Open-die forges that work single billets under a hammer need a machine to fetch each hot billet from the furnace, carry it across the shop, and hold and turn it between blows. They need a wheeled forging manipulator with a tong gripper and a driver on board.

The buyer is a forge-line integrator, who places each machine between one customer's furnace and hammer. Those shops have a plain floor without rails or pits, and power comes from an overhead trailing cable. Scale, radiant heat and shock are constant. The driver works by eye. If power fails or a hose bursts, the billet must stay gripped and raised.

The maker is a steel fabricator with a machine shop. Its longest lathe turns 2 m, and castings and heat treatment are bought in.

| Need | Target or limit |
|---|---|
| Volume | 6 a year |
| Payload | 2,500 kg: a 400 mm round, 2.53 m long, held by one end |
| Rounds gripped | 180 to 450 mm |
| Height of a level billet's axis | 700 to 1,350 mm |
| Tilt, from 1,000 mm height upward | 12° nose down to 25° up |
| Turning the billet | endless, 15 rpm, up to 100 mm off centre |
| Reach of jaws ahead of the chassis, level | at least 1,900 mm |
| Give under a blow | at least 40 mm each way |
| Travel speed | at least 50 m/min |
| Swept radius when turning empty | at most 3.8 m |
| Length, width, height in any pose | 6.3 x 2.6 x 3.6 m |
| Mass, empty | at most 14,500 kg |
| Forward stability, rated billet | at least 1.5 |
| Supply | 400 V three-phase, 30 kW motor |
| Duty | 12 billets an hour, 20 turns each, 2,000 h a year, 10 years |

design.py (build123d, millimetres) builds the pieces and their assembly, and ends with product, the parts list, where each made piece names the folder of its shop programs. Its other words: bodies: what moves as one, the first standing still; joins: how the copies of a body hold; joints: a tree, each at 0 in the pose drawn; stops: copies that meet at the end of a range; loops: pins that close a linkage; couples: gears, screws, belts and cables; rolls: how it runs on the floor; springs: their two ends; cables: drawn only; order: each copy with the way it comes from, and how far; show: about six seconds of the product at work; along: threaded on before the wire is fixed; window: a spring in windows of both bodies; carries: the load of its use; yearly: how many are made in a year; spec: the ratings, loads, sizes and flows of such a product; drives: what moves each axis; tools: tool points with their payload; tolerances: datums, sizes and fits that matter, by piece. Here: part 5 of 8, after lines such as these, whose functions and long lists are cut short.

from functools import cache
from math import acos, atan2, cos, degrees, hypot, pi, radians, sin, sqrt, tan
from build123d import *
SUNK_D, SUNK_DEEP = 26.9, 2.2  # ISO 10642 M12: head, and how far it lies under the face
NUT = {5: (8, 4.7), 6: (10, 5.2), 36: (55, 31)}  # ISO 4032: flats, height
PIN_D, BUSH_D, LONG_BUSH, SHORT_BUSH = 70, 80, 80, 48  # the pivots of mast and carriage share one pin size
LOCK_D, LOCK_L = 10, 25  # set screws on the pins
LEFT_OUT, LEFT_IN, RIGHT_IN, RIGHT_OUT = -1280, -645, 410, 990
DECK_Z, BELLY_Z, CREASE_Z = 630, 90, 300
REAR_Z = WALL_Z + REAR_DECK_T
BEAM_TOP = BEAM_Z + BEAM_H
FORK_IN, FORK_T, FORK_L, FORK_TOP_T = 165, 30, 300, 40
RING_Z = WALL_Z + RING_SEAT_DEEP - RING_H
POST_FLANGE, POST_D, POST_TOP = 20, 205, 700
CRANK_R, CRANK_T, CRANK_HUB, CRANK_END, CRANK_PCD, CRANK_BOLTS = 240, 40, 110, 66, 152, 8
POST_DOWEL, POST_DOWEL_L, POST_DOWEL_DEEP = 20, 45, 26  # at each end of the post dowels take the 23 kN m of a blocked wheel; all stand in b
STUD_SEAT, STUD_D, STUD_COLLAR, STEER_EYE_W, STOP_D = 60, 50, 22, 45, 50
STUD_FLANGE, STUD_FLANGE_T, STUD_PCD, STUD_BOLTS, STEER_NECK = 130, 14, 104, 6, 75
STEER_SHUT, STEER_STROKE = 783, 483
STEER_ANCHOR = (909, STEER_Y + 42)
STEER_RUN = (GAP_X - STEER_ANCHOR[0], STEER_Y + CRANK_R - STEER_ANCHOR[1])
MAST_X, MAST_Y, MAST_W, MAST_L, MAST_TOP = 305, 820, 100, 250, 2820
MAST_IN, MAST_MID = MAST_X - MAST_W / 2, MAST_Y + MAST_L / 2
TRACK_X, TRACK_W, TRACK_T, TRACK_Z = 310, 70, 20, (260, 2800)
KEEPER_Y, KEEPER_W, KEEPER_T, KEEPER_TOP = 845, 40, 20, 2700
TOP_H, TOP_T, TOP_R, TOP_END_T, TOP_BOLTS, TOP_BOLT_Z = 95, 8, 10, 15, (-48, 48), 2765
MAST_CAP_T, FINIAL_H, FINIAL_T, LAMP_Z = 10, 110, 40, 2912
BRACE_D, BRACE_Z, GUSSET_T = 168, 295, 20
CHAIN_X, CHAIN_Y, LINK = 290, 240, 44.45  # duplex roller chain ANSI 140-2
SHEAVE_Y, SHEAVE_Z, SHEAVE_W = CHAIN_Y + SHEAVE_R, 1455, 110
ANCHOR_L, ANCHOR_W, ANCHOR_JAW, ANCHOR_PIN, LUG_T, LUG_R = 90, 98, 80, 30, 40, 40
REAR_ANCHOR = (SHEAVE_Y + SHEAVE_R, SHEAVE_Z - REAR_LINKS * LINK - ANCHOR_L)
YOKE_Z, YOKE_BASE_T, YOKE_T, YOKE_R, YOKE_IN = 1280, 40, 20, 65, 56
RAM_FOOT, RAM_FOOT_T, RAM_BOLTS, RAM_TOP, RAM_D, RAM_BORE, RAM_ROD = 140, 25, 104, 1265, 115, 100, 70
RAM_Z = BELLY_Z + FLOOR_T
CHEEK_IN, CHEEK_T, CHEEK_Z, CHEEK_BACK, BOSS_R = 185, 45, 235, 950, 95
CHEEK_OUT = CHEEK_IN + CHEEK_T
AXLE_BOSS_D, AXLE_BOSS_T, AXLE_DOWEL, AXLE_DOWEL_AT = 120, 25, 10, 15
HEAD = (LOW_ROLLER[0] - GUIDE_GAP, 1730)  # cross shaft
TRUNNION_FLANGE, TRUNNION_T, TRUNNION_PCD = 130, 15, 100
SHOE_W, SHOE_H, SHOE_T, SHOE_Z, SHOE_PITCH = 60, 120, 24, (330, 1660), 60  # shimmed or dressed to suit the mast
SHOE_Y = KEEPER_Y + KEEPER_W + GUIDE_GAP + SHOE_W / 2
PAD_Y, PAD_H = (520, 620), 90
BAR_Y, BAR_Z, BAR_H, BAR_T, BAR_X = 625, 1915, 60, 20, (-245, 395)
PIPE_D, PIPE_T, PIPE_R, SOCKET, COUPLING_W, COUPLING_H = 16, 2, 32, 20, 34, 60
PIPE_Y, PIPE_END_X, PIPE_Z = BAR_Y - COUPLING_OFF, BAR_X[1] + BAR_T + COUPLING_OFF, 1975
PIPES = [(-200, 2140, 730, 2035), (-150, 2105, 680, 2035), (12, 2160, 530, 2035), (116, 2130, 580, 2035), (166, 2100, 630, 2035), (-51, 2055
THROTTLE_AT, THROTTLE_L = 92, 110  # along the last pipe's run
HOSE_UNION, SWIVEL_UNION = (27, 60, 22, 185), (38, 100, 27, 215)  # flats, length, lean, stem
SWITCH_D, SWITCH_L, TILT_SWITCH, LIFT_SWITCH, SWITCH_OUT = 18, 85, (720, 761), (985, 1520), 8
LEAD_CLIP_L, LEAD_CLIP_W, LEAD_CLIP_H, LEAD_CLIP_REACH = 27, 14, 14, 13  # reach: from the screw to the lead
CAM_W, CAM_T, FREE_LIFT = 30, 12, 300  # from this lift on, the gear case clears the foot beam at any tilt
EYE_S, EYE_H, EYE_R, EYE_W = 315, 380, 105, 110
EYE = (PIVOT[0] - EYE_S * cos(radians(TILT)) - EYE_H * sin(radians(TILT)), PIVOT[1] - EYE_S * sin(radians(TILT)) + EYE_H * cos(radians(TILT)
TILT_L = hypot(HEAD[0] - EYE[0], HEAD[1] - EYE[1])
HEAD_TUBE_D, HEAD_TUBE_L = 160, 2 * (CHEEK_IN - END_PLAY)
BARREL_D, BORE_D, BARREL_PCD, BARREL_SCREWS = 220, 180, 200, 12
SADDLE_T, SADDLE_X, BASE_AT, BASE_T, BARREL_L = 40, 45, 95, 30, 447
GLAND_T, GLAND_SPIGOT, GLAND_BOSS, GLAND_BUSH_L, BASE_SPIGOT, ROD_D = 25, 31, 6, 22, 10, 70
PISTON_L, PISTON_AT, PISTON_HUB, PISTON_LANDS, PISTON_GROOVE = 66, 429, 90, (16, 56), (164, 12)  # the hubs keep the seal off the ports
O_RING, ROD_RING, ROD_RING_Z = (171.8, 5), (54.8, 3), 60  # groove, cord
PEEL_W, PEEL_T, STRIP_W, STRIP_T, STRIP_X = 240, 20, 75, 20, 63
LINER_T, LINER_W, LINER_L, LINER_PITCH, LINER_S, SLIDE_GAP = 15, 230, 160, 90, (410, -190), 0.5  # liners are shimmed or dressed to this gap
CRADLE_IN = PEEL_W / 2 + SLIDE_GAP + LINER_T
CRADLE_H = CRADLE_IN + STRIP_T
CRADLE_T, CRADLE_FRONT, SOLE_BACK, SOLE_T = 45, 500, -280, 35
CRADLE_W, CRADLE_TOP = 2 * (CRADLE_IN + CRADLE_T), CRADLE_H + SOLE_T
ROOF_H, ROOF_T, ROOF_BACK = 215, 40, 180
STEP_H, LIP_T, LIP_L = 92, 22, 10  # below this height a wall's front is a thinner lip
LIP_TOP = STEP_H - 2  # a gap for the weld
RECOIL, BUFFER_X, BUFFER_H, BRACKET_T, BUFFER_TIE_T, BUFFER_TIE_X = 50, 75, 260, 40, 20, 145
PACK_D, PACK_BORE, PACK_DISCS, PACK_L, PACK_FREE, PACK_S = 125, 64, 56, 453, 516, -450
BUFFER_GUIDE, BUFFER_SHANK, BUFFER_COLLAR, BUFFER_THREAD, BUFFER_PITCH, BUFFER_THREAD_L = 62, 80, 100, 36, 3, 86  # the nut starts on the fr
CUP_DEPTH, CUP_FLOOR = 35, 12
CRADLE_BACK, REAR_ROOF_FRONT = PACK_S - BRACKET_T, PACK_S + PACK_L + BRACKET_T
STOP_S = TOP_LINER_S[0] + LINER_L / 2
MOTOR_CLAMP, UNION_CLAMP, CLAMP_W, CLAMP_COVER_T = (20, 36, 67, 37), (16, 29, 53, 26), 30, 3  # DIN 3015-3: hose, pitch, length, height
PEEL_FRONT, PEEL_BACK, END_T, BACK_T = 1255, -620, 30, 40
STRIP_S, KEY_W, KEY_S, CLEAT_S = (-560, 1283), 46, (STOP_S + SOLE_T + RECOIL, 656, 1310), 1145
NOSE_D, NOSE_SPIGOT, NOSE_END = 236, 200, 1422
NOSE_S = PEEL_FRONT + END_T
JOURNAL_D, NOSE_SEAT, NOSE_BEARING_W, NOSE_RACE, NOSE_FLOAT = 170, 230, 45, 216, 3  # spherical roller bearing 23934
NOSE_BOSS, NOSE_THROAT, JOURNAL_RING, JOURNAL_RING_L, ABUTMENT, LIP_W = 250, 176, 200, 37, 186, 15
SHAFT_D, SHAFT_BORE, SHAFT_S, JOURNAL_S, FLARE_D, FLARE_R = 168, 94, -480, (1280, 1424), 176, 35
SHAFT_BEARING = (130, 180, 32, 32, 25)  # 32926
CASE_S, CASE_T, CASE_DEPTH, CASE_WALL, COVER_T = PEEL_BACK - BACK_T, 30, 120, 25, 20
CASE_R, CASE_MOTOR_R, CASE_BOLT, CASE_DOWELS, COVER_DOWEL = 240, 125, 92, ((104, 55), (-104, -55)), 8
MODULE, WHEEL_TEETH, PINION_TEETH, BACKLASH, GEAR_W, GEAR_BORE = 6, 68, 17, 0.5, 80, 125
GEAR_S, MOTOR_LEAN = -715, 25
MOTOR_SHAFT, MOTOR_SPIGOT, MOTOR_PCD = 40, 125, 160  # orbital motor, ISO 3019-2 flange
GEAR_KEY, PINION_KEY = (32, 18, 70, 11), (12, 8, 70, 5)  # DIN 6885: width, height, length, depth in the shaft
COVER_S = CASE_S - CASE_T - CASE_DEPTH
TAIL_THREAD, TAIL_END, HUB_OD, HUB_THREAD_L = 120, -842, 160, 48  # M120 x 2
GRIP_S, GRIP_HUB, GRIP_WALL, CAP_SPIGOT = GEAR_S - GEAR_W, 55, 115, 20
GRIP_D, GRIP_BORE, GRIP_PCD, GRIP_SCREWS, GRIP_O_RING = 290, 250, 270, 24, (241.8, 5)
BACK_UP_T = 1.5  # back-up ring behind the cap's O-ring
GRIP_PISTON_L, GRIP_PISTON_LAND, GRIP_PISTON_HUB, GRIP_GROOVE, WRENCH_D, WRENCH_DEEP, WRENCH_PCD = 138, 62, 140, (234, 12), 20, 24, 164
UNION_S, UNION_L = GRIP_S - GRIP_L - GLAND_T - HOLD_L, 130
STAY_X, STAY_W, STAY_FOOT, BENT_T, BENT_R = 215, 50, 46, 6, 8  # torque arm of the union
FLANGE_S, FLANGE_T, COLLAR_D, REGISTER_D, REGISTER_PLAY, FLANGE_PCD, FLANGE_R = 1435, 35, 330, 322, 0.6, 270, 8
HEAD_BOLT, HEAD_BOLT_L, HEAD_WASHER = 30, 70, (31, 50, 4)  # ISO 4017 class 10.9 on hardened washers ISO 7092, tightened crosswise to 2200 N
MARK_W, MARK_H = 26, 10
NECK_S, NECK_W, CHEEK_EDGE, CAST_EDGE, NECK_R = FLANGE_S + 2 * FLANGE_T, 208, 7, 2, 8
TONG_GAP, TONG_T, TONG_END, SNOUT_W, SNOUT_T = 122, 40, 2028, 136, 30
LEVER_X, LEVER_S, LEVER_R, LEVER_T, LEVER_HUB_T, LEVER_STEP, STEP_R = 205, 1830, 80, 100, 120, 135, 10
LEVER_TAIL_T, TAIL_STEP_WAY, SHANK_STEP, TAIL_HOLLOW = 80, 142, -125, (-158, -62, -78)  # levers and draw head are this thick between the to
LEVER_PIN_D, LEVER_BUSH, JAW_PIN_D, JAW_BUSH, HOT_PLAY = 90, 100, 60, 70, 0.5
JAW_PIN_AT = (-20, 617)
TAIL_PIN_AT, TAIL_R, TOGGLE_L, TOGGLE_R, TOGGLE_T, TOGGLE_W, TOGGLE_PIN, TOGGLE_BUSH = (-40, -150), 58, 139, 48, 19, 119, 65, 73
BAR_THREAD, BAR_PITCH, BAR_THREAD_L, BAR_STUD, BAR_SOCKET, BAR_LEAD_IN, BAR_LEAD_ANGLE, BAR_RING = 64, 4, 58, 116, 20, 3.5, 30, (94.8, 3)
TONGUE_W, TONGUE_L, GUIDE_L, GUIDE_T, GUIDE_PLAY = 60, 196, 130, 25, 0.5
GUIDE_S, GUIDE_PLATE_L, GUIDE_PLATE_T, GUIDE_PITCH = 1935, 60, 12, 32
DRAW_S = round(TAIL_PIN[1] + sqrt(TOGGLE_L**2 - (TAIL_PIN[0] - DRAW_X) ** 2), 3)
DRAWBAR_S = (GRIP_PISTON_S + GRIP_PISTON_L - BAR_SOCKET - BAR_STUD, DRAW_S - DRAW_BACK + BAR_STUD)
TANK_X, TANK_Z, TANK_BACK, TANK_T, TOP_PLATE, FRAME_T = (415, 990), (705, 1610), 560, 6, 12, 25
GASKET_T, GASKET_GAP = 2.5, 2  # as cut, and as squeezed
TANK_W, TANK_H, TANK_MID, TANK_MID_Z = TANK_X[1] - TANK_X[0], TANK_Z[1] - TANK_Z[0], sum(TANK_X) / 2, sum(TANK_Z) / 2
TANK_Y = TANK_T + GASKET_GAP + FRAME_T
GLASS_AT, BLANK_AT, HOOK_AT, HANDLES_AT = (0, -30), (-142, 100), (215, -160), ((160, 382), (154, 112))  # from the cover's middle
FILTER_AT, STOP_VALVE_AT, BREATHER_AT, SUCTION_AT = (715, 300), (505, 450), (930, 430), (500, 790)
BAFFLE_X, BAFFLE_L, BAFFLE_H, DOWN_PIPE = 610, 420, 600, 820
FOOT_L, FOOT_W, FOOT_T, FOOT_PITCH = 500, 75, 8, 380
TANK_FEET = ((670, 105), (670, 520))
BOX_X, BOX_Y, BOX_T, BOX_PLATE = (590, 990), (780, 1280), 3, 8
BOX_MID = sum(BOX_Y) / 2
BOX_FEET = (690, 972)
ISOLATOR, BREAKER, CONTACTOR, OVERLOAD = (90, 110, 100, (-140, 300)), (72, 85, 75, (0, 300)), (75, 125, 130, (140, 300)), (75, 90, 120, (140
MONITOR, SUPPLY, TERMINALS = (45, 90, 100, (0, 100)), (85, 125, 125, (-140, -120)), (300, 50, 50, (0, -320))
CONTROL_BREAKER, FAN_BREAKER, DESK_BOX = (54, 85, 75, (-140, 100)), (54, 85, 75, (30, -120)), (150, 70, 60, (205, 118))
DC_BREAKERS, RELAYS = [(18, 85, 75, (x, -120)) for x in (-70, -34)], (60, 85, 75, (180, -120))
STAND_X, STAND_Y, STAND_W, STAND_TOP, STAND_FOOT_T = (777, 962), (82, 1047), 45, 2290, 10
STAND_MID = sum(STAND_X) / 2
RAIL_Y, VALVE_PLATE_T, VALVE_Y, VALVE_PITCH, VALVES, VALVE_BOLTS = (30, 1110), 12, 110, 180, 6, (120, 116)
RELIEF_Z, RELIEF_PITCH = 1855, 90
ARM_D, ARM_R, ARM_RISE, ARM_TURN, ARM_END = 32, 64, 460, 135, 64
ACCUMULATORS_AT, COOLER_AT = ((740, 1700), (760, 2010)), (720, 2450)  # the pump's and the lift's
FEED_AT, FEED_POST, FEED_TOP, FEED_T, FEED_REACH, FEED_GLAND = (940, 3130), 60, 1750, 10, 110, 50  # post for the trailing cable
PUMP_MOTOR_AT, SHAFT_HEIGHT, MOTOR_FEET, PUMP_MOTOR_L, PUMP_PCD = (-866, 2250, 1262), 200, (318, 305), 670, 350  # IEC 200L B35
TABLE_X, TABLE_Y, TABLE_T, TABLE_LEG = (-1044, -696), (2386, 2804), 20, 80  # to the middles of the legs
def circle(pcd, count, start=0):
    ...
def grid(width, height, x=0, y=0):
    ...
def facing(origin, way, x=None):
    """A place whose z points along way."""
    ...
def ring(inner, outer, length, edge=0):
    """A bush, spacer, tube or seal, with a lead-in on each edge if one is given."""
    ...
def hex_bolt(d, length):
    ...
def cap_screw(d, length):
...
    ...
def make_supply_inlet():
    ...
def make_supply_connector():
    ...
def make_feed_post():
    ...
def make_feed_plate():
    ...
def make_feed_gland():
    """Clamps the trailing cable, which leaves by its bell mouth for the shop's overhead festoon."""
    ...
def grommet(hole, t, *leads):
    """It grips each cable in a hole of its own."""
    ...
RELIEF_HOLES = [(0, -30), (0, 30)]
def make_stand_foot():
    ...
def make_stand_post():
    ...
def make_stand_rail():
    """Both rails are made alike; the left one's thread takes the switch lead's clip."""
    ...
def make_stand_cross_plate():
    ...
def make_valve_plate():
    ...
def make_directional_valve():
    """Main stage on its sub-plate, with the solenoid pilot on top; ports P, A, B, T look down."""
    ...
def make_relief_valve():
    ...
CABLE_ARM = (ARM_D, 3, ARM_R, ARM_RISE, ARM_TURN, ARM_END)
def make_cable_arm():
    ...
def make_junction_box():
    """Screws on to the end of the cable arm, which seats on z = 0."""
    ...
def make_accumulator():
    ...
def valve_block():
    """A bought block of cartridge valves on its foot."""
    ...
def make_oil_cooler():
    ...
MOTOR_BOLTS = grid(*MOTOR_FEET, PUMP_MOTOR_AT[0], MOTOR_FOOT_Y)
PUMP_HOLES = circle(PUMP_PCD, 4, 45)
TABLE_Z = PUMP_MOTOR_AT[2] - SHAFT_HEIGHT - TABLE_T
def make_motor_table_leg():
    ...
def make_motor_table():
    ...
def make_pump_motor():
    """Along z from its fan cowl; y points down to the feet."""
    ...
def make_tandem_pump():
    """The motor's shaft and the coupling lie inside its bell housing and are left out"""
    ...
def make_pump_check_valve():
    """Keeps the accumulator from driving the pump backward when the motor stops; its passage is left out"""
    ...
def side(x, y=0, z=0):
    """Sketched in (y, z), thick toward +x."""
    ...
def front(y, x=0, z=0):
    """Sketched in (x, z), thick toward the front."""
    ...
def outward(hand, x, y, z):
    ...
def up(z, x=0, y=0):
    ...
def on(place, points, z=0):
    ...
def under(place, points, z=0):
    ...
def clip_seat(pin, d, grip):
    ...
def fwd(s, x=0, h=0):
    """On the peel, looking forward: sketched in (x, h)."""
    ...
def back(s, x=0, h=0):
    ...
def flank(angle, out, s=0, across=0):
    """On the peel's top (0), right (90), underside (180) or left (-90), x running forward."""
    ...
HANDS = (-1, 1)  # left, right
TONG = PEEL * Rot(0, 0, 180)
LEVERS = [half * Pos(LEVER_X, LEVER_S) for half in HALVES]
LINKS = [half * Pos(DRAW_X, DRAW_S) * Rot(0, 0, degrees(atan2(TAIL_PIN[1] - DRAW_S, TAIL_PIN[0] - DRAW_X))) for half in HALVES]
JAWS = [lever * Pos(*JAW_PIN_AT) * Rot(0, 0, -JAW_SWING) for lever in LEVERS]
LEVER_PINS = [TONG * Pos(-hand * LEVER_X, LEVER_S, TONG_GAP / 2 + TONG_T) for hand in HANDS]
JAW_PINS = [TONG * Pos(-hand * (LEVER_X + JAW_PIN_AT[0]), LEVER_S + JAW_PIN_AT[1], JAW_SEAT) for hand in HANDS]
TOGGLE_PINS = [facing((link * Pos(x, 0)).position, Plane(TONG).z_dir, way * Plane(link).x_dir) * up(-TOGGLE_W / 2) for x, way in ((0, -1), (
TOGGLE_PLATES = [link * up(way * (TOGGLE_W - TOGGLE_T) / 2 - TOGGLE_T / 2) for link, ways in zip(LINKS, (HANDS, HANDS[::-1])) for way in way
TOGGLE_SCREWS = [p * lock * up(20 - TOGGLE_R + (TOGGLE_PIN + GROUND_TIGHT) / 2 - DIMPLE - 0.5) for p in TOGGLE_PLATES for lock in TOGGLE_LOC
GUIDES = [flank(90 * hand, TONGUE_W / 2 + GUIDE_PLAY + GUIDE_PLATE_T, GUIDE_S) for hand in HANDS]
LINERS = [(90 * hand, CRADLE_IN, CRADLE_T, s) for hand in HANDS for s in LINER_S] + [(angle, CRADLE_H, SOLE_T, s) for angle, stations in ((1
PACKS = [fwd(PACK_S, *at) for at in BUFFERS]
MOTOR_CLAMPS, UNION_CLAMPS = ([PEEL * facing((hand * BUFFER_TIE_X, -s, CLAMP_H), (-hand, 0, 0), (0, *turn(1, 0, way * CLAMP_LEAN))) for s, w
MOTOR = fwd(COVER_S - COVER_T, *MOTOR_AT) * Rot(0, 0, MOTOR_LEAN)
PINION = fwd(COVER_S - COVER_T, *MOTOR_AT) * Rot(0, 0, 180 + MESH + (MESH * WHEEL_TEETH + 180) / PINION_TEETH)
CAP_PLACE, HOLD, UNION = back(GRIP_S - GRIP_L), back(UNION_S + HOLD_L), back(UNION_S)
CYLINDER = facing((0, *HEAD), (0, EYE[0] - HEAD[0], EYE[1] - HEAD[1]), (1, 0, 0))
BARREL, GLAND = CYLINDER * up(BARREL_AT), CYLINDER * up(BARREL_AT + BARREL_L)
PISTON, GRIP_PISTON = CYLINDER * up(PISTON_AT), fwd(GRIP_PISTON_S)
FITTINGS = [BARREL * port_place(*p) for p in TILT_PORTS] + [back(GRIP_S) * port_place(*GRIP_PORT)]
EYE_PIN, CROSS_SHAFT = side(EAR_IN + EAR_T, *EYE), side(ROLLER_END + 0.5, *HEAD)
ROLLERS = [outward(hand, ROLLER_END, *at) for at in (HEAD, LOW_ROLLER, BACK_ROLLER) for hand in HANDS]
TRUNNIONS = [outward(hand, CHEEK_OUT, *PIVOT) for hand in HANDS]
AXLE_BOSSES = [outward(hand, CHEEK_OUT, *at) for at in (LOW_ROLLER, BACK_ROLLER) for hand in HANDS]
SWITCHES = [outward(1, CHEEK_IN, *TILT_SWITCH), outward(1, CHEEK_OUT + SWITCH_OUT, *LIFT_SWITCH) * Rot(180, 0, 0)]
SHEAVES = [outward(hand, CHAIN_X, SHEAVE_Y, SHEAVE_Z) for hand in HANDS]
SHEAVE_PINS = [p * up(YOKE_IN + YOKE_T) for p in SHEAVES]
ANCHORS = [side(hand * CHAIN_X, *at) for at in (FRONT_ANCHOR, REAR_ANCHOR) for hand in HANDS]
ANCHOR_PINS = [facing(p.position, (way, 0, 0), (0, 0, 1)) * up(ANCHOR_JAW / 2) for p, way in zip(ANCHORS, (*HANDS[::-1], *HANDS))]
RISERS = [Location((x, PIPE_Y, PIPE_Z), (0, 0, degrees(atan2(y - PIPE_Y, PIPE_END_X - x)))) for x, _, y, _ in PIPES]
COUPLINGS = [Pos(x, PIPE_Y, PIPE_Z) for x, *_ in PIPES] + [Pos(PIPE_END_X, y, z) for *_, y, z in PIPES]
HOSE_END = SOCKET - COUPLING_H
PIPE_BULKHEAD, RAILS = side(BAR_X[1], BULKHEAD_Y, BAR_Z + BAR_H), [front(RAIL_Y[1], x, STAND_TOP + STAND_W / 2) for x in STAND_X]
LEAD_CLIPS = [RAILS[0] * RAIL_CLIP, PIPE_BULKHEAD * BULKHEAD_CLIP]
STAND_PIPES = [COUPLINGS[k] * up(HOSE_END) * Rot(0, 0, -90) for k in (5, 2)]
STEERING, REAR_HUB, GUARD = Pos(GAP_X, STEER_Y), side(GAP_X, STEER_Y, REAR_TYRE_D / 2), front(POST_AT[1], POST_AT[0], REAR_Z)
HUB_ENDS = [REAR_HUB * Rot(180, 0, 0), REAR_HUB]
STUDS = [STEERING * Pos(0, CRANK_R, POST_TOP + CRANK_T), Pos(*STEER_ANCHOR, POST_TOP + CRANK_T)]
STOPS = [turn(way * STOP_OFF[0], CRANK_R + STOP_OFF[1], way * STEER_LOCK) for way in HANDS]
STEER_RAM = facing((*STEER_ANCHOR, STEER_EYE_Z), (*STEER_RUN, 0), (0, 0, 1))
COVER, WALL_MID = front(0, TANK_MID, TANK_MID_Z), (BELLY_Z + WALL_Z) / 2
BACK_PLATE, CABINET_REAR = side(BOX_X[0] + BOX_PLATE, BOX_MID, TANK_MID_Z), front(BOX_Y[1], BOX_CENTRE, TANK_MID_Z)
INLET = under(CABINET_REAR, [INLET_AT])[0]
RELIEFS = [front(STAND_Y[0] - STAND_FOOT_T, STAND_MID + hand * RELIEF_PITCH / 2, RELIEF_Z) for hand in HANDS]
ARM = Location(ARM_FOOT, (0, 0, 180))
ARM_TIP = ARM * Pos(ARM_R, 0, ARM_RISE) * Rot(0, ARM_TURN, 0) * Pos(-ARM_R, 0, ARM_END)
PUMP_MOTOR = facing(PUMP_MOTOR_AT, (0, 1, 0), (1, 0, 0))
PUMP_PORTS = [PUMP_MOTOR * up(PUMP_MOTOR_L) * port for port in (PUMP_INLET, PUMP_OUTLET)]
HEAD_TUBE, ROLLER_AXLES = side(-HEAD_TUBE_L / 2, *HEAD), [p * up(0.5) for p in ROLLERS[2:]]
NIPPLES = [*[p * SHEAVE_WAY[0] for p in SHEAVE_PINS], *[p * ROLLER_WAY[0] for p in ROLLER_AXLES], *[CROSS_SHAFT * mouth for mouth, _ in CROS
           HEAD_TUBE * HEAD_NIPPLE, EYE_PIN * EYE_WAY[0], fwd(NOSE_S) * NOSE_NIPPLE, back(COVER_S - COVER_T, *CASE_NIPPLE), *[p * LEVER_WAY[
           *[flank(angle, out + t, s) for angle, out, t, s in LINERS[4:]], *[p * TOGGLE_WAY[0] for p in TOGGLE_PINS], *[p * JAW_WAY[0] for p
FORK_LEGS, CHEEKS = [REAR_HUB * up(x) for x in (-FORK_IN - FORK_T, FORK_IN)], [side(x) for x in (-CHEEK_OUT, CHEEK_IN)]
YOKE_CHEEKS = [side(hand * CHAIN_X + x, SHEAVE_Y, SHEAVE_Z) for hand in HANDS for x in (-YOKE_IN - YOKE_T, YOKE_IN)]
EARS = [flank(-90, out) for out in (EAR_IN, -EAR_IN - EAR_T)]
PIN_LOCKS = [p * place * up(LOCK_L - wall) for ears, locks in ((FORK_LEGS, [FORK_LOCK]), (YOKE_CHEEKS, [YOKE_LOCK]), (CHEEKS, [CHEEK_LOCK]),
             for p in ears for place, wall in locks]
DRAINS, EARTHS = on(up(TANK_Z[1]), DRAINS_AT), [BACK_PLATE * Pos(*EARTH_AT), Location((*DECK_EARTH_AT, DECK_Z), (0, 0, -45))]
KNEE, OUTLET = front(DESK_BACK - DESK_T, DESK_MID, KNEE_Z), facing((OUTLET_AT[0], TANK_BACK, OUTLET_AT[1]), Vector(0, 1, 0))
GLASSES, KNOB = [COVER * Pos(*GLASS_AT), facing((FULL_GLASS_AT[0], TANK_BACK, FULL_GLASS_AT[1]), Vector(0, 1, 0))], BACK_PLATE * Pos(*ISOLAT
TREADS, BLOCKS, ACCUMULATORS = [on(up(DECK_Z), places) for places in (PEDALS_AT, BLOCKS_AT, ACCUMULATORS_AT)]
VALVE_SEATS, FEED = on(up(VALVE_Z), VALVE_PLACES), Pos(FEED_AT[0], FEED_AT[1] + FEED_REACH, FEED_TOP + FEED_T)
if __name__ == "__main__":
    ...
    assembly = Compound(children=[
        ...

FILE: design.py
        REAR_HUB * up(-SLEEVE_L / 2) * make_bearing_sleeve(),  # Bearing sleeve-1
        HUB_ENDS[0] * up(FORK_IN + FORK_T) * make_axle_nut(),  # Axle nut-1
        STEERING * up(POST_TOP) * make_steering_crank(),  # Steering crank-1
        *[p * hex_bolt(16, 65) for p in on(STEERING, circle(CRANK_PCD, CRANK_BOLTS), POST_TOP + CRANK_T)],  # Crank bolt
        *[p * plain_rod(POST_DOWEL, POST_DOWEL_L, 2) for at, z in ((FORK_DOWELS, RING_Z - POST_FLANGE), (CRANK_DOWELS, POST_TOP)) for p in on(STEERING, at, z - POST_DOWEL_DEEP)],  # Steering dowel
        Pos(*STEER_ANCHOR, REAR_Z) * make_steering_anchor(),  # Steering anchor-1
        *[p * make_steering_stop() for p in on(STEERING, STOPS, REAR_Z)],  # Steering stop
        *[p * make_steering_stud() for p in STUDS],  # Steering stud
        *[p * hex_bolt(12, 35) for stud in STUDS for p in on(stud, STUD_HOLES, STUD_FLANGE_T)],  # Stud bolt
        *[p * up(STUD_GROOVE + 0.07) * circlip(STUD_D) for p in STUDS],  # Stud circlip
        STEER_RAM * make_steering_barrel(),  # Steering cylinder barrel-1
        STEER_RAM * up(hypot(*STEER_RUN) - STEER_SHUT) * make_steering_rod(),  # Steering cylinder rod-1
        # mast and lift
        *[Location((hand * MAST_X, MAST_MID, BEAM_TOP), (0, 0, 90 - 90 * hand)) * make_upright() for hand in HANDS],  # Upright
        *[Pos(hand * TRACK_X, MAST_MID + way * (MAST_L + TRACK_T) / 2, TRACK_Z[0]) * make_track_bar() for way in HANDS for hand in HANDS],  # Track bar
        *[Pos(hand * (MAST_IN - KEEPER_T / 2), KEEPER_Y + KEEPER_W / 2, TRACK_Z[0]) * make_keeper_bar() for hand in HANDS],  # Keeper bar
        Pos(MAST_IN - CAM_T / 2, LIFT_SWITCH[0], LIFT_SWITCH[1] + FREE_LIFT) * make_lift_cam(),  # Lift cam-1
        *[Pos(hand * MAST_X, MAST_MID, MAST_TOP) * make_mast_cap() for hand in HANDS],  # Mast cap
        *[front(MAST_Y + FINIAL_T, hand * MAST_X, MAST_TOP + MAST_CAP_T) * make_lamp_bracket() for hand in HANDS],  # Lamp bracket
        front(MAST_Y, MAST_X, LAMP_Z) * make_mast_lamp(),  # Mast lamp-1
        facing((TOP_L / 2, MAST_Y + MAST_L, MAST_TOP - TOP_H), (0, -1, 0), (0, 0, 1)) * make_top_beam(),  # Top beam-1
        *[side(x, MAST_MID, MAST_TOP - TOP_H / 2) * make_top_beam_end() for x in (-MAST_IN, TOP_L / 2)],  # Top beam end
        *[outward(hand, TOP_L / 2, MAST_MID + y, TOP_BOLT_Z) * Rot(180, 0, 0) * hex_bolt(12, 30) for hand in HANDS for y in TOP_BOLTS],  # Top beam bolt
        side(LEFT_IN, MAST_MID, BRACE_Z) * make_brace_tube(),  # Brace tube-1
        front(MAST_MID + GUSSET_T / 2) * make_left_gusset(),  # Left gusset-1
        front(MAST_MID + GUSSET_T / 2, (RIGHT_IN + MAST_X + MAST_W / 2) / 2, BEAM_TOP + 90) * make_right_gusset(),  # Right gusset-1
        *[Pos(hand * 200, 890, BEAM_TOP) * make_rest_pad() for hand in HANDS],  # Rest pad
        *[side(hand * CHAIN_X - LUG_T / 2) * make_chain_lug() for hand in HANDS],  # Chain lug
        *[Pos(hand * CHAIN_X, SHEAVE_Y, RAM_Z) * make_lift_barrel() for hand in HANDS],  # Lift cylinder barrel
        *[Pos(hand * CHAIN_X, SHEAVE_Y, RAM_Z) * make_lift_rod() for hand in HANDS],  # Lift cylinder rod
        *[p * cap_screw(16, 55) for p in on(up(RAM_Z + RAM_FOOT_T), RAM_HOLES)],  # Lift cylinder screw
        *[Pos(hand * CHAIN_X, SHEAVE_Y, YOKE_Z) * make_yoke_base() for hand in HANDS],  # Yoke base
        *[p * make_yoke_cheek() for p in YOKE_CHEEKS],  # Yoke cheek
        *[side(hand * CHAIN_X - YOKE_IN, SHEAVE_Y, SHEAVE_Z) * Pos(*GUARD_AT) * make_chain_guard() for hand in HANDS],  # Chain guard
        *[Pos(hand * CHAIN_X, SHEAVE_Y, YOKE_Z + YOKE_BASE_T) * cap_screw(20, 70) for hand in HANDS],  # Yoke screw
        *[p * up(-SHEAVE_W / 2) * make_sheave() for p in SHEAVES],  # Sheave
        *[p * up(-LONG_BUSH / 2) * make_long_bush() for p in SHEAVES],  # Sheave bush
        *[p * make_sheave_pin() for p in SHEAVE_PINS],  # Sheave pin
        *[clip_seat(p, PIN_D, SHEAVE_GRIP) * circlip(PIN_D) for p in SHEAVE_PINS],  # Sheave circlip
        *[side(hand * CHAIN_X, SHEAVE_Y, SHEAVE_Z) * make_chain_front_fall() for hand in HANDS],  # Lift chain front fall
        *[side(hand * CHAIN_X, SHEAVE_Y, SHEAVE_Z) * make_chain_arc() for hand in HANDS],  # Lift chain arc
        *[p * make_chain_anchor() for p in ANCHORS],  # Chain anchor
        *[p * make_anchor_pin() for p in ANCHOR_PINS],  # Anchor pin
        *[clip_seat(p, ANCHOR_PIN, ANCHOR_GRIP) * circlip(ANCHOR_PIN) for p in ANCHOR_PINS],  # Anchor circlip
        # carriage
        *[p * make_carriage_cheek() for p in CHEEKS],  # Carriage cheek
        front(1020, 0, HEAD[1] - 40) * make_upper_tie(),  # Upper tie-1
        Pos(0, 690, CHEEK_Z) * make_lower_tie(),  # Lower tie-1
        *[outward(hand, CHEEK_OUT, sum(PAD_Y) / 2, REAR_ANCHOR[1]) * make_anchor_pad() for hand in HANDS],  # Anchor pad
        *[side(hand * CHAIN_X - LUG_T / 2) * make_carriage_lug() for hand in HANDS],  # Carriage lug
        *[outward(hand, CHEEK_OUT, SHOE_Y, z) * make_guide_shoe() for hand in HANDS for z in SHOE_Z],  # Guide shoe
        *[outward(hand, CHEEK_IN, *at) * Rot(180, 0, 0) * hex_bolt(12, 65) for hand in HANDS for at in SHOE_HOLES],  # Shoe bolt
        *[p * Rot(180, 0, 0) * make_mast_roller() for p in ROLLERS],  # Mast roller
        *[p * up(-LONG_BUSH - 10) * make_long_bush() for p in ROLLERS],  # Roller bush
        *[p * make_roller_axle() for p in ROLLER_AXLES],  # Roller axle
        *[p * make_axle_boss() for p in AXLE_BOSSES],  # Axle boss
        *[p * AXLE_CROSS * up(-AXLE_BOSS_D) * plain_rod(AXLE_DOWEL, AXLE_BOSS_D, 1) for p in AXLE_BOSSES],  # Axle dowel
        *[outward(hand, CHEEK_OUT + 0.2, *HEAD) * make_roller_spacer() for hand in HANDS],  # Roller spacer
        SWITCHES[0] * proximity_switch(CHEEK_T),  # Tilt switch-1
        SWITCHES[1] * proximity_switch(CHEEK_T + SWITCH_OUT),  # Lift switch-1
        CROSS_SHAFT * make_cross_shaft(),  # Cross shaft-1
        CROSS_SHAFT * up(-CROSS_GRIP) * make_roller_washer(),  # Roller washer-1
        clip_seat(CROSS_SHAFT, PIN_D, CROSS_GRIP) * circlip(PIN_D),  # Cross shaft circlip-1
        *[p * make_trunnion() for p in TRUNNIONS],  # Trunnion
        *[p * hex_bolt(12, 40) for trunnion in TRUNNIONS for p in on(trunnion, TRUNNION_HOLES, TRUNNION_T)],  # Trunnion bolt
        *[side(hand * (CHEEK_IN + CHEEK_T / 2) - BAR_T / 2) * make_pipe_post() for hand in HANDS],  # Pipe post
        side(BAR_X[0], BAR_Y + BAR_T / 2, BAR_Z + BAR_H / 2) * make_pipe_bar(),  # Pipe bar-1
        PIPE_BULKHEAD * make_pipe_bulkhead(),  # Pipe bulkhead-1
        *[p * Rot(0, 0, 90 * (k >= len(PIPES))) * make_pipe_coupling() for k, p in enumerate(COUPLINGS)],  # Pipe coupling
        RISERS[0] * make_motor_feed_pipe(),  # Motor feed pipe-1
        RISERS[1] * make_motor_return_pipe(),  # Motor return pipe-1
        RISERS[2] * make_tilt_up_pipe(),  # Tilt up pipe-1
        RISERS[3] * make_grip_open_pipe(),  # Grip open pipe-1
        RISERS[4] * make_grip_close_pipe(),  # Grip close pipe-1
        RISERS[5] * make_tilt_down_elbow(),  # Tilt down elbow-1
        RISERS[5] * Pos(THROTTLE_AT, 0, PIPES[5][1] - PIPE_Z) * Rot(0, 90, 0) * make_throttle_valve(),  # Throttle valve-1
        RISERS[5] * Pos(pipe_moves(5)[2] + 2 * PIPE_R, 0, PIPES[5][3] - PIPE_Z) * Rot(0, 0, 180) * make_tilt_down_pipe(),  # Tilt down pipe-1
        COUPLINGS[4] * up(HOSE_END) * make_check_valve(),  # Check valve-1
        COUPLINGS[8] * up(HOSE_END) * make_counterbalance_valve(),  # Counterbalance valve-1
        *[p * up(HOSE_END) * make_hose_end() for k, p in enumerate(COUPLINGS) if k not in (2, 4, 5, 8)],  # Hose end
        STAND_PIPES[0] * stand_pipe(*HOSE_UNION),  # Hose union-1
        STAND_PIPES[1] * stand_pipe(*SWIVEL_UNION),  # Swivel union-1
        # tilt cylinder
        HEAD_TUBE * make_head_tube(),  # Head tube-1
        *[outward(hand, HEAD_TUBE_L / 2 - SHORT_BUSH, *HEAD) * make_short_bush() for hand in HANDS],  # Head bush
        *[CYLINDER * side(hand * SADDLE_X - SADDLE_T / 2) * make_saddle() for hand in HANDS],  # Saddle
        CYLINDER * up(BASE_AT) * make_cylinder_base(),  # Cylinder base-1
        BARREL * make_tilt_barrel(),  # Tilt cylinder barrel-1
        GLAND * make_gland(),  # Gland-1
        GLAND * up(1 - GLAND_SPIGOT) * make_gland_bush(),  # Gland bush-1
        *[p * cap_screw(10, 40) for p in on(GLAND, BARREL_HOLES, GLAND_T) + on(CAP_PLACE, GRIP_HOLES, GLAND_T)],  # Barrel screw
        GLAND * up(O_RING_Z) * o_ring(sum(O_RING), O_RING[1]),  # O-ring-1
        GLAND * up(ROD_SEAL_Z + 0.5) * lip_seal(*ROD_SEAL),  # Rod seal-1
        GLAND * up(WIPER_Z + 0.5) * ring(*WIPER),  # Wiper-1
        PISTON * make_piston(),  # Piston-1
        PISTON * PISTON_LOCK * set_screw(8, 20),  # Piston set screw-1
        PISTON * up(PISTON_SEAL_Z + 0.1) * lip_seal(PISTON_GROOVE[0], BORE_D, PISTON_GROOVE[1] - 0.2, inward=False),  # Piston seal-1
        PISTON * up(ROD_RING_Z) * o_ring(ROD_RING[0] - ROD_RING[1], ROD_RING[1]),  # Piston O-ring-1
        PISTON * make_tilt_rod(),  # Tilt cylinder rod-1
        CYLINDER * side(-EYE_W / 2, 0, TILT_L) * make_rod_eye(),  # Rod eye-1
        side(-LONG_BUSH / 2, *EYE) * make_long_bush(),  # Eye bush-1
        EYE_PIN * make_eye_pin(),  # Eye pin-1
        clip_seat(EYE_PIN, PIN_D, EYE_GRIP) * circlip(PIN_D),  # Eye circlip-1
        *[p * make_hose_fitting() for p in (FITTINGS[0], *DRAINS)],  # Hose fitting
        FITTINGS[2] * make_banjo_fitting(),  # Banjo fitting-1
        FITTINGS[1] * make_hose_fitting(),  # Hose-burst valve-1
        # cradle and buffers
        flank(-90, CRADLE_IN) * make_left_cradle_wall(),  # Left cradle wall-1
        flank(90, CRADLE_IN) * make_right_cradle_wall(),  # Right cradle wall-1
        *[fwd(CRADLE_FRONT - LIP_L, hand * (CRADLE_W - LIP_T) / 2, (LIP_TOP - CRADLE_H) / 2) * make_cradle_lip() for hand in HANDS],  # Cradle lip
        flank(180, CRADLE_H) * make_cradle_sole(),  # Cradle sole-1
        flank(0, CRADLE_H) * make_cradle_rear_roof(),  # Cradle rear roof-1
        flank(0, ROOF_H, (CRADLE_FRONT + ROOF_BACK) / 2) * make_cradle_roof(),  # Cradle roof-1
        *[p * make_cradle_ear() for p in EARS],  # Cradle ear
        flank(0, CRADLE_H) * make_cradle_bridge(),  # Cradle bridge-1
        fwd(STOP_S) * make_recoil_stop(),  # Recoil stop-1
        *[fwd(s) * make_buffer_bracket() for s in (CRADLE_BACK, PACK_S + PACK_L)],  # Buffer bracket
        *[flank(-90, out) * make_buffer_tie() for out in (BUFFER_TIE_X, -BUFFER_TIE_X - BUFFER_TIE_T)],  # Buffer tie
        *[p * twin_clamp(*MOTOR_CLAMP) for p in MOTOR_CLAMPS],  # Motor hose clamp
        *[p * twin_clamp(*UNION_CLAMP) for p in UNION_CLAMPS],  # Union hose clamp
        *[p * up(size[3] + CLAMP_COVER_T) * hex_bolt(8, 50) for size, places in ((MOTOR_CLAMP, MOTOR_CLAMPS), (UNION_CLAMP, UNION_CLAMPS)) for p in places],  # Hose clamp bolt
        *[flank(90 * hand, CRADLE_IN) * make_short_bush() for hand in HANDS],  # Trunnion bush
        *[flank(angle, out - LINER_T, s) * make_liner() for angle, out, _, s in LINERS],  # Liner
        *[p * sunk_screw(55) for angle, out, t, s in LINERS[:4] for p in on(flank(angle, out), liner_holes(s), t - SUNK_DEEP)],  # Side liner screw

        *[p * sunk_screw(45) for angle, out, t, s in LINERS[4:] for p in on(flank(angle, out), liner_holes(s), t - SUNK_DEEP)],  # Sole liner screw
        *[p * make_buffer_rod() for p in PACKS],  # Buffer rod
        *[p * make_buffer_spring() for p in PACKS],  # Buffer spring
        *[p * up(PACK_L) * make_buffer_cup() for p in PACKS],  # Buffer cup
        *[p * up(GUIDE_END + CUP_FLOOR + z) * hex_nut(BUFFER_THREAD) for z in (0, NUT[BUFFER_THREAD][1]) for p in PACKS],  # Buffer nut
        # peel
        fwd(PEEL_BACK) * make_peel_tube(),  # Peel tube-1
        *[fwd(STRIP_S[0], hand * STRIP_X, way * (PEEL_W + STRIP_T) / 2) * make_peel_strip() for way in HANDS for hand in HANDS],  # Peel strip
        fwd(KEY_S[0], 0, PEEL_W / 2 + 20) * make_key_block(),  # Key block-1
        fwd(KEY_S[1], 0, PEEL_W / 2 + 7.5) * make_key_strip(),  # Key strip-1
        *[fwd(CLEAT_S, hand * STRIP_X, PEEL_W / 2 + STRIP_T + 2) * make_strip_cleat() for hand in HANDS],  # Strip cleat
        fwd(PEEL_FRONT) * make_peel_front_plate(),  # Peel front plate-1
        fwd(CASE_S) * make_peel_rear_plate(),  # Peel rear plate-1
        fwd(NOSE_S) * make_peel_nose(),  # Peel nose-1
        fwd(NOSE_BEARING_S) * make_nose_bearing_outer(),  # Nose bearing outer ring-1
        fwd(NOSE_BEARING_S) * make_nose_bearing_inner(),  # Nose bearing inner ring-1
        *[p * up(NOSE_BEARING_W / 2) * make_journal_ring() for p in (fwd(NOSE_BEARING_S), back(NOSE_BEARING_S))],  # Journal ring
        fwd(NOSE_END - LIP_W - 1) * ring(*NOSE_SEAL),  # Nose seal-1
        fwd(CASE_S) * make_bearing_seat(),  # Bearing seat-1
        *[p * bearing_cup(*SHAFT_BEARING) for p in (back(CASE_S + 2 * SHAFT_BEARING[2]), fwd(CASE_S))],  # Shaft bearing cup
        *[p * bearing_cone(*SHAFT_BEARING) for p in (back(CASE_S + 2 * SHAFT_BEARING[2]), fwd(CASE_S))],  # Shaft bearing cone
        fwd(CASE_S + SHAFT_BEARING[4]) * ring(175, SHAFT_BEARING[1] - 0.2, 2 * (SHAFT_BEARING[2] - SHAFT_BEARING[4])),  # Shaft bearing spacer-1
        fwd(SHAFT_S) * make_shaft_journal(),  # Shaft journal-1
        back(SHAFT_S) * make_shaft_tail(),  # Shaft tail-1
        fwd(FLANGE_S, 0, (COLLAR_D + MARK_H) / 2) * make_level_mark(),  # Level mark-1
        fwd(FLANGE_S + FLANGE_T) * make_collar(),  # Collar-1
        fwd(CASE_S - CASE_T) * make_gear_case_plate(),  # Gear case plate-1
        fwd(COVER_S) * make_gear_case_wall(),  # Gear case wall-1
        *[p * hex_bolt(20, 65) for p in under(fwd(CASE_S - CASE_T), CASE_BOLTS)],  # Gear case bolt
        *[p * plain_rod(12, 60, 1) for p in on(fwd(CASE_S - CASE_T), CASE_DOWELS)],  # Gear case dowel
        fwd(GEAR_S) * make_gear_spacer(),  # Gear spacer-1
        back(SHAFT_S) * facing((GEAR_BORE / 2 - GEAR_KEY[3], 0, GEAR_KEY_Z), (1, 0, 0), (0, 0, 1)) * parallel_key(*GEAR_KEY),  # Gear key-1
        fwd(GEAR_S - GEAR_W) * make_gear_wheel(),  # Gear wheel-1
        fwd(COVER_S - COVER_T) * make_gear_case_cover(),  # Gear case cover-1
        *[p * hex_bolt(10, 35) for p in under(fwd(COVER_S - COVER_T), COVER_HOLES)],  # Case cover bolt
        *[p * plain_rod(COVER_DOWEL, 35, 0.8) for p in on(fwd(COVER_S - 17), COVER_DOWELS)],  # Case cover dowel
        fwd(COVER_S - COVER_T) * ring(*HUB_SEAL),  # Hub seal-1
        MOTOR * make_rotation_motor_case(),  # Rotation motor case-1
        PINION * make_rotation_motor_shaft(),  # Rotation motor shaft-1
        *[p * cap_screw(12, 35) for p in under(MOTOR, circle(MOTOR_PCD, 4, 45), -18)],  # Rotation motor screw
        PINION * facing((MOTOR_SHAFT / 2 - PINION_KEY[3], 0, PINION_Z + GEAR_W / 2), (1, 0, 0), (0, 0, 1)) * parallel_key(*PINION_KEY),  # Pinion key-1
        PINION * up(PINION_Z) * make_pinion(),  # Pinion-1
        PINION * up(PINION_Z + GEAR_W) * make_pinion_washer(),  # Pinion washer-1
        PINION * up(PINION_Z + GEAR_W + 6) * hex_bolt(12, 25),  # Pinion bolt with thread lock-1
        back(GRIP_S) * make_grip_barrel(),  # Grip cylinder barrel-1
        back(GRIP_S) * HUB_LOCK * up(20 - (HUB_OD - TAIL_THREAD) / 2) * set_screw(8, 20),  # Hub set screw-1
        back(GRIP_S - BAR_SEAL_Z - 0.5) * lip_seal(*BAR_SEAL),  # Drawbar seal-1
        back(GRIP_S - BAR_WIPER_Z - 0.5) * ring(*BAR_WIPER),  # Drawbar wiper-1
        back(GRIP_S - GRIP_WALL + BAR_BUSH[1]) * make_grip_bush(),  # Grip bush-1
        CAP_PLACE * make_grip_cap(),  # Grip cap-1
        CAP_PLACE * up(GROOVE_Z - BACK_UP_T) * ring(GRIP_O_RING[0], GRIP_BORE, BACK_UP_T),  # Grip cap back-up ring-1
        CAP_PLACE * up(O_RING_Z - BACK_UP_T) * o_ring(sum(GRIP_O_RING), GRIP_O_RING[1]),  # Grip cap O-ring-1
        GRIP_PISTON * make_grip_piston(),  # Grip piston-1
        GRIP_PISTON * up(GRIP_SEAL_Z + 0.1) * lip_seal(GRIP_GROOVE[0], GRIP_BORE, GRIP_GROOVE[1] - 0.2, inward=False),  # Grip piston seal-1
        GRIP_PISTON * up(BAR_RING_Z) * o_ring(BAR_RING[0] - BAR_RING[1], BAR_RING[1]),  # Drawbar O-ring-1
        fwd(DRAWBAR_S[0]) * make_drawbar(),  # Drawbar-1
        HOLD * make_grip_holding_valve(),  # Grip holding valve-1
        HOLD * HOLD_SIDE * make_grip_accumulator(),  # Grip accumulator-1
        HOLD * BOOST_SIDE * make_grip_intensifier(),  # Grip intensifier-1
        UNION * make_union_rotor(),  # Union rotor-1
        UNION * make_union_housing(),  # Union housing-1
        back(COVER_S - COVER_T) * Pos(STAY_X + STAY_W / 2, STAY_W / 2) * Rot(0, 0, 180) * make_torque_arm(),  # Torque arm-1
        *[p * up(BENT_T) * hex_bolt(12, 20) for p in (back(COVER_S - COVER_T, STAY_X), UNION * up(UNION_L))],  # Torque arm bolt with thread lock
        # tongs
        TONG * make_tong_head(),  # Tong head-1
        *[p * ring(*HEAD_WASHER) for p in on(fwd(NECK_S), FLANGE_HOLES)],  # Head washer
        *[p * hex_bolt(HEAD_BOLT, HEAD_BOLT_L) for p in on(fwd(NECK_S), FLANGE_HOLES, HEAD_WASHER[2])],  # Head bolt
        fwd(NECK_S) * make_drawbar_bush(),  # Drawbar bush-1
        fwd(TONG_END) * make_tong_nose(),  # Tong nose-1
        TONG * Pos(0, DRAW_S, -LEVER_HUB_T / 2) * make_draw_head(),  # Draw head-1
        *[p * make_guide_block() for p in GUIDES],  # Guide block
        *[p * up(-GUIDE_PLATE_T) * make_guide_plate() for p in GUIDES],  # Guide plate
        *[p * hex_bolt(10, 35) for guide in GUIDES for p in on(guide, GUIDE_HOLES, GUIDE_T)],  # Guide plate bolt
        *[link * Pos(x, 0, -LEVER_TAIL_T / 2) * make_toggle_bush() for x in (0, TOGGLE_L) for link in LINKS],  # Toggle bush
        *[p * make_toggle_pin() for p in TOGGLE_PINS],  # Toggle pin
        *[p * make_toggle_plate() for p in TOGGLE_PLATES],  # Toggle plate
        *[p * set_screw(8, 20) for p in TOGGLE_SCREWS],  # Toggle set screw
        *[p * up(-LEVER_HUB_T / 2) * make_tong_lever() for p in LEVERS],  # Tong lever
        *[p * up(-LEVER_BUSH_L / 2) * make_lever_bush() for p in LEVERS],  # Lever bush
        *[p * Pos(*JAW_PIN_AT, -JAW_BUSH_L / 2) * make_jaw_bush() for p in LEVERS],  # Jaw bush
        *[p * make_lever_pin() for p in LEVER_PINS],  # Lever pin
        *[clip_seat(p, LEVER_PIN_D, LEVER_GRIP) * circlip(LEVER_PIN_D) for p in LEVER_PINS],  # Lever circlip
        *[p * make_jaw() for p in JAWS],  # Jaw
        *[p * make_jaw_pin() for p in JAW_PINS],  # Jaw pin
        *[clip_seat(p, JAW_PIN_D, JAW_GRIP) * circlip(JAW_PIN_D) for p in JAW_PINS],  # Jaw circlip
        *[p * JAW_LOCK[0] * up(20 - JAW_LOCK[1]) * set_screw(LOCK_D, 20) for p in JAWS],  # Jaw set screw
        *[p * set_screw(LOCK_D, LOCK_L) for p in PIN_LOCKS],  # Pin set screw
        *[p * make_grease_nipple() for p in NIPPLES],  # Grease nipple
        # oil tank
        *[facing((x + FOOT_L / 2, y, DECK_Z), (-1, 0, 0), (0, -1, 0)) * make_foot_angle() for x, y in TANK_FEET],  # Tank foot
        *[p * hex_bolt(10, 20) for p in on(up(DECK_Z + FOOT_T), TANK_BOLTS + BOX_BOLTS)],  # Foot bolt
        Pos(TANK_MID, TANK_Y + TANK_L / 2, TANK_Z[0]) * make_tank_floor(),  # Tank floor-1
        *[side(x, TANK_Y + TANK_L / 2, TANK_MID_Z) * make_tank_side() for x in (TANK_X[0], TANK_X[1] - TANK_T)],  # Tank side
        front(TANK_BACK, TANK_MID, TANK_MID_Z) * make_tank_back(),  # Tank back-1
        side(BAFFLE_X, TANK_BACK - TANK_T - BAFFLE_L / 2, TANK_Z[0] + TANK_T + BAFFLE_H / 2) * make_tank_baffle(),  # Tank baffle-1
        front(TANK_BACK + 80, *SUCTION_AT) * make_suction_stub(),  # Suction stub-1
        up(TANK_Z[1] - TOP_PLATE) * make_tank_roof(),  # Tank roof-1
        COVER * up(-TANK_Y) * make_tank_frame(),  # Tank frame-1
        COVER * up(-TANK_T - (GASKET_GAP + GASKET_T) / 2) * make_tank_gasket(),  # Tank gasket-1
        COVER * up(-TANK_T) * make_tank_cover(),  # Tank cover-1
        *[p * hex_bolt(8, 20) for p in on(COVER, TANK_HOLES)],  # Tank cover bolt
        *[p * up(-BOSS_T) * make_tank_boss() for p in (GLASSES[0], OUTLET, GLASSES[1])],  # Tank boss
        OUTLET * make_drain_plug(),  # Drain plug-1
        *[p * make_sight_glass_rim() for p in GLASSES],  # Sight glass rim
        *[p * up(3) * plain_rod(62, 3, 0) for p in GLASSES],  # Sight glass pane
        COVER * Pos(*BLANK_AT) * make_blanking_block(),  # Blanking block-1
        COVER * Pos(*BLANK_AT, -TANK_T - FRAME_T) * make_blanking_pad(),  # Blanking pad-1
        *[p * hex_bolt(10, 40) for p in on(COVER * Pos(*BLANK_AT), BLANK_HOLES, 20)],  # Blanking bolt
        *[p * make_handle_plate() for p in on(COVER, HANDLES_AT)],  # Handle plate
        *[p * Pos(-HANDLE[5] / 2 - HANDLE[2], 0) * make_cover_handle() for p in on(COVER, HANDLES_AT, TANK_T)],  # Cover handle
        COVER * Pos(*HOOK_AT) * make_hook_stud(),  # Hook stud-1
        COVER * Pos(*HOOK_AT) * facing((0, -HOOK[3] + 15, 16 + HOOK[0] / 2), (0, 1, 0), (-1, 0, 0)) * make_cover_hook(),  # Cover hook-1
        Pos(*FILTER_AT, TANK_Z[1]) * make_return_filter(),  # Return filter-1
        *[p * hex_bolt(10, 25) for p in on(Pos(*FILTER_AT, TANK_Z[1]), FILTER_HOLES, 12)],  # Filter bolt
        Pos(*STOP_VALVE_AT, TANK_Z[1]) * make_stop_valve(),  # Stop valve-1
        Pos(*BREATHER_AT, TANK_Z[1]) * make_filler_breather(),  # Filler breather-1
        # switch cabinet
        *[facing((x, BOX_MID - FOOT_L / 2, DECK_Z), (0, 1, 0), (-1, 0, 0)) * make_foot_angle() for x in BOX_FEET],  # Cabinet foot
        BACK_PLATE * up(-BOX_PLATE) * make_cabinet_back(),  # Cabinet back-1
        front(BOX_Y[0] + BOX_T, BOX_CENTRE, TANK_MID_Z) * make_cabinet_front_side(),  # Cabinet front side-1
        CABINET_REAR * make_cabinet_rear_side(),  # Cabinet rear side-1
        Pos(BOX_CENTRE, BOX_MID, TANK_Z[0]) * make_cabinet_floor(),  # Cabinet floor-1
        Pos(BOX_CENTRE, BOX_MID, TANK_Z[1] - TOP_PLATE) * make_cabinet_roof(),  # Cabinet roof-1
        BACK_PLATE * up(BOX_D) * make_cabinet_frame(),  # Cabinet frame-1
        BACK_PLATE * up(BOX_FACE - BOX_T - (GASKET_GAP + GASKET_T) / 2) * make_cabinet_gasket(),  # Cabinet gasket-1
        BACK_PLATE * up(BOX_FACE - BOX_T) * make_cabinet_cover(),  # Cabinet cover-1
        *[p * hex_bolt(8, 12) for p in on(BACK_PLATE, BOX_HOLES, BOX_FACE)],  # Cabinet cover bolt
        BACK_PLATE * Pos(*ISOLATOR[3]) * make_isolator(),  # Isolator-1
        KNOB * make_isolator_handle(),  # Isolator handle-1
        BACK_PLATE * Pos(*BREAKER[3]) * switchgear(*BREAKER),  # Breaker-1
        BACK_PLATE * Pos(*CONTACTOR[3]) * switchgear(*CONTACTOR),  # Contactor-1
        BACK_PLATE * Pos(*OVERLOAD[3]) * switchgear(*OVERLOAD),  # Overload relay-1
        BACK_PLATE * Pos(*MONITOR[3]) * switchgear(*MONITOR),  # Phase monitor-1
        BACK_PLATE * Pos(*SUPPLY[3]) * switchgear(*SUPPLY),  # Control supply-1
        BACK_PLATE * Pos(*TERMINALS[3]) * switchgear(*TERMINALS),  # Terminal strip-1
        BACK_PLATE * Pos(*CONTROL_BREAKER[3]) * switchgear(*CONTROL_BREAKER),  # Control breaker-1
        BACK_PLATE * Pos(*FAN_BREAKER[3]) * switchgear(*FAN_BREAKER),  # Fan breaker-1
        *[BACK_PLATE * Pos(*device[3]) * switchgear(*device) for device in DC_BREAKERS],  # DC breaker
        BACK_PLATE * Pos(*RELAYS[3]) * switchgear(*RELAYS),  # Relay module-1
        *[p * make_cable_lug() for p in EARTHS],  # Earth lug
        *[p * up(2) * make_toothed_washer() for p in EARTHS],  # Earth lock washer
        *[p * up(2.8) * hex_bolt(8, 12) for p in EARTHS],  # Earth bolt
        *[p * cap_screw(5, 12) for device in GEAR for p in on(BACK_PLATE, ear_holes(*device), 5)],  # Switchgear screw
        INLET * make_supply_inlet(),  # Supply inlet-1
        INLET * make_supply_connector(),  # Supply connector-1
        Pos(*FEED_AT, REAR_Z) * make_feed_post(),  # Feed post-1
        Pos(*FEED_AT, FEED_TOP) * make_feed_plate(),  # Feed plate-1
        FEED * make_feed_gland(),  # Feed gland-1
        *[p * cap_screw(5, 16) for p in on(INLET, grid(80, 80), 8)],  # Inlet screw
        *[p * hex_nut(5) for p in under(INLET, grid(80, 80), -BOX_T)],  # Inlet nut

        CABINET_REAR * Pos(*DUCT_AT) * grommet(110, BOX_T, MOTOR_LEAD, FAN_LEAD, DESK_LEAD, EARTH_LEAD),  # Duct grommet-1
        Pos(BOX_CENTRE, BOX_MID, TANK_Z[1] - TOP_PLATE) * Pos(*ROOF_DUCT_AT) * grommet(50, TOP_PLATE, VALVE_LEAD, LAMP_LEAD, SWITCH_LEAD),  # Roof grommet-1
        # valve stand and power unit
        *[Pos(STAND_MID, y, TANK_Z[1]) * make_stand_foot() for y in STAND_Y],  # Stand foot
        *[p * hex_bolt(10, 20) for y in STAND_Y for p in on(Pos(STAND_MID, y, TANK_Z[1]), STAND_HOLES, STAND_FOOT_T)],  # Stand bolt
        *[Pos(x, y, TANK_Z[1] + STAND_FOOT_T) * make_stand_post() for y in STAND_Y for x in STAND_X],  # Stand post
        *[p * make_stand_rail() for p in RAILS],  # Stand rail
        *[p * make_lead_clip() for p in LEAD_CLIPS],  # Lead clip
        *[p * up(LEAD_CLIP_H) * cap_screw(5, 20) for p in LEAD_CLIPS],  # Lead clip screw
        front(STAND_Y[0], STAND_MID, RELIEF_Z) * make_stand_cross_plate(),  # Stand cross plate-1
        up(STAND_TOP + STAND_W) * make_valve_plate(),  # Valve plate-1
        VALVE_SEATS[0] * make_directional_valve(),  # Rotation valve-1
        *[p * make_directional_valve() for p in VALVE_SEATS[1:4]],  # Directional valve
        VALVE_SEATS[4] * make_directional_valve(),  # Travel valve-1
        VALVE_SEATS[5] * make_directional_valve(),  # Brake valve-1
        *[p * cap_screw(10, 30) for valve in VALVE_SEATS for p in on(valve, grid(*VALVE_BOLTS), 18)],  # Valve screw
        BLOCKS[0] * valve_block(),  # Travel brake block-1
        BLOCKS[1] * valve_block(),  # Lift holding block-1
        *[p * hex_bolt(10, 20) for p in on(up(DECK_Z + 10), BLOCK_BOLTS)],  # Block bolt
        *[p * make_relief_valve() for p in RELIEFS],  # Relief valve
        *[p * cap_screw(8, 50) for valve in RELIEFS for p in on(valve, RELIEF_HOLES, 40)],  # Relief valve screw
        ARM * make_cable_arm(),  # Cable arm-1
        ARM * ring(LAMP_LEAD[0], ARM_D - 2 * CABLE_ARM[1], 15),  # Conduit grommet-1
        ARM_TIP * make_junction_box(),  # Junction box-1
        ACCUMULATORS[0] * make_accumulator(),  # Accumulator-1
        ACCUMULATORS[1] * make_accumulator(),  # Lift accumulator-1
        *[p * hex_bolt(10, 20) for foot in ACCUMULATORS for p in on(foot, ACCUMULATOR_BOLTS, 10)],  # Accumulator bolt
        Pos(*COOLER_AT, REAR_Z) * make_oil_cooler(),  # Oil cooler-1
        *[p * hex_bolt(10, 20) for p in on(Pos(*COOLER_AT, REAR_Z), COOLER_BOLTS, 8)],  # Cooler bolt
        *[Pos(x, y, REAR_Z) * make_motor_table_leg() for y in TABLE_Y for x in TABLE_X],  # Motor table leg
        up(TABLE_Z) * make_motor_table(),  # Motor table-1
        PUMP_MOTOR * make_pump_motor(),  # Pump motor-1
        *[p * hex_bolt(16, 40) for p in on(up(TABLE_Z + TABLE_T + 24), MOTOR_BOLTS)],  # Pump motor bolt
        PUMP_MOTOR * up(PUMP_MOTOR_L) * make_tandem_pump(),  # Tandem pump-1
        *[p * hex_bolt(16, 40) for p in on(PUMP_MOTOR, PUMP_HOLES, PUMP_MOTOR_L + 20)],  # Pump bolt
        PUMP_PORTS[1] * make_pump_check_valve(),  # Pump check valve-1
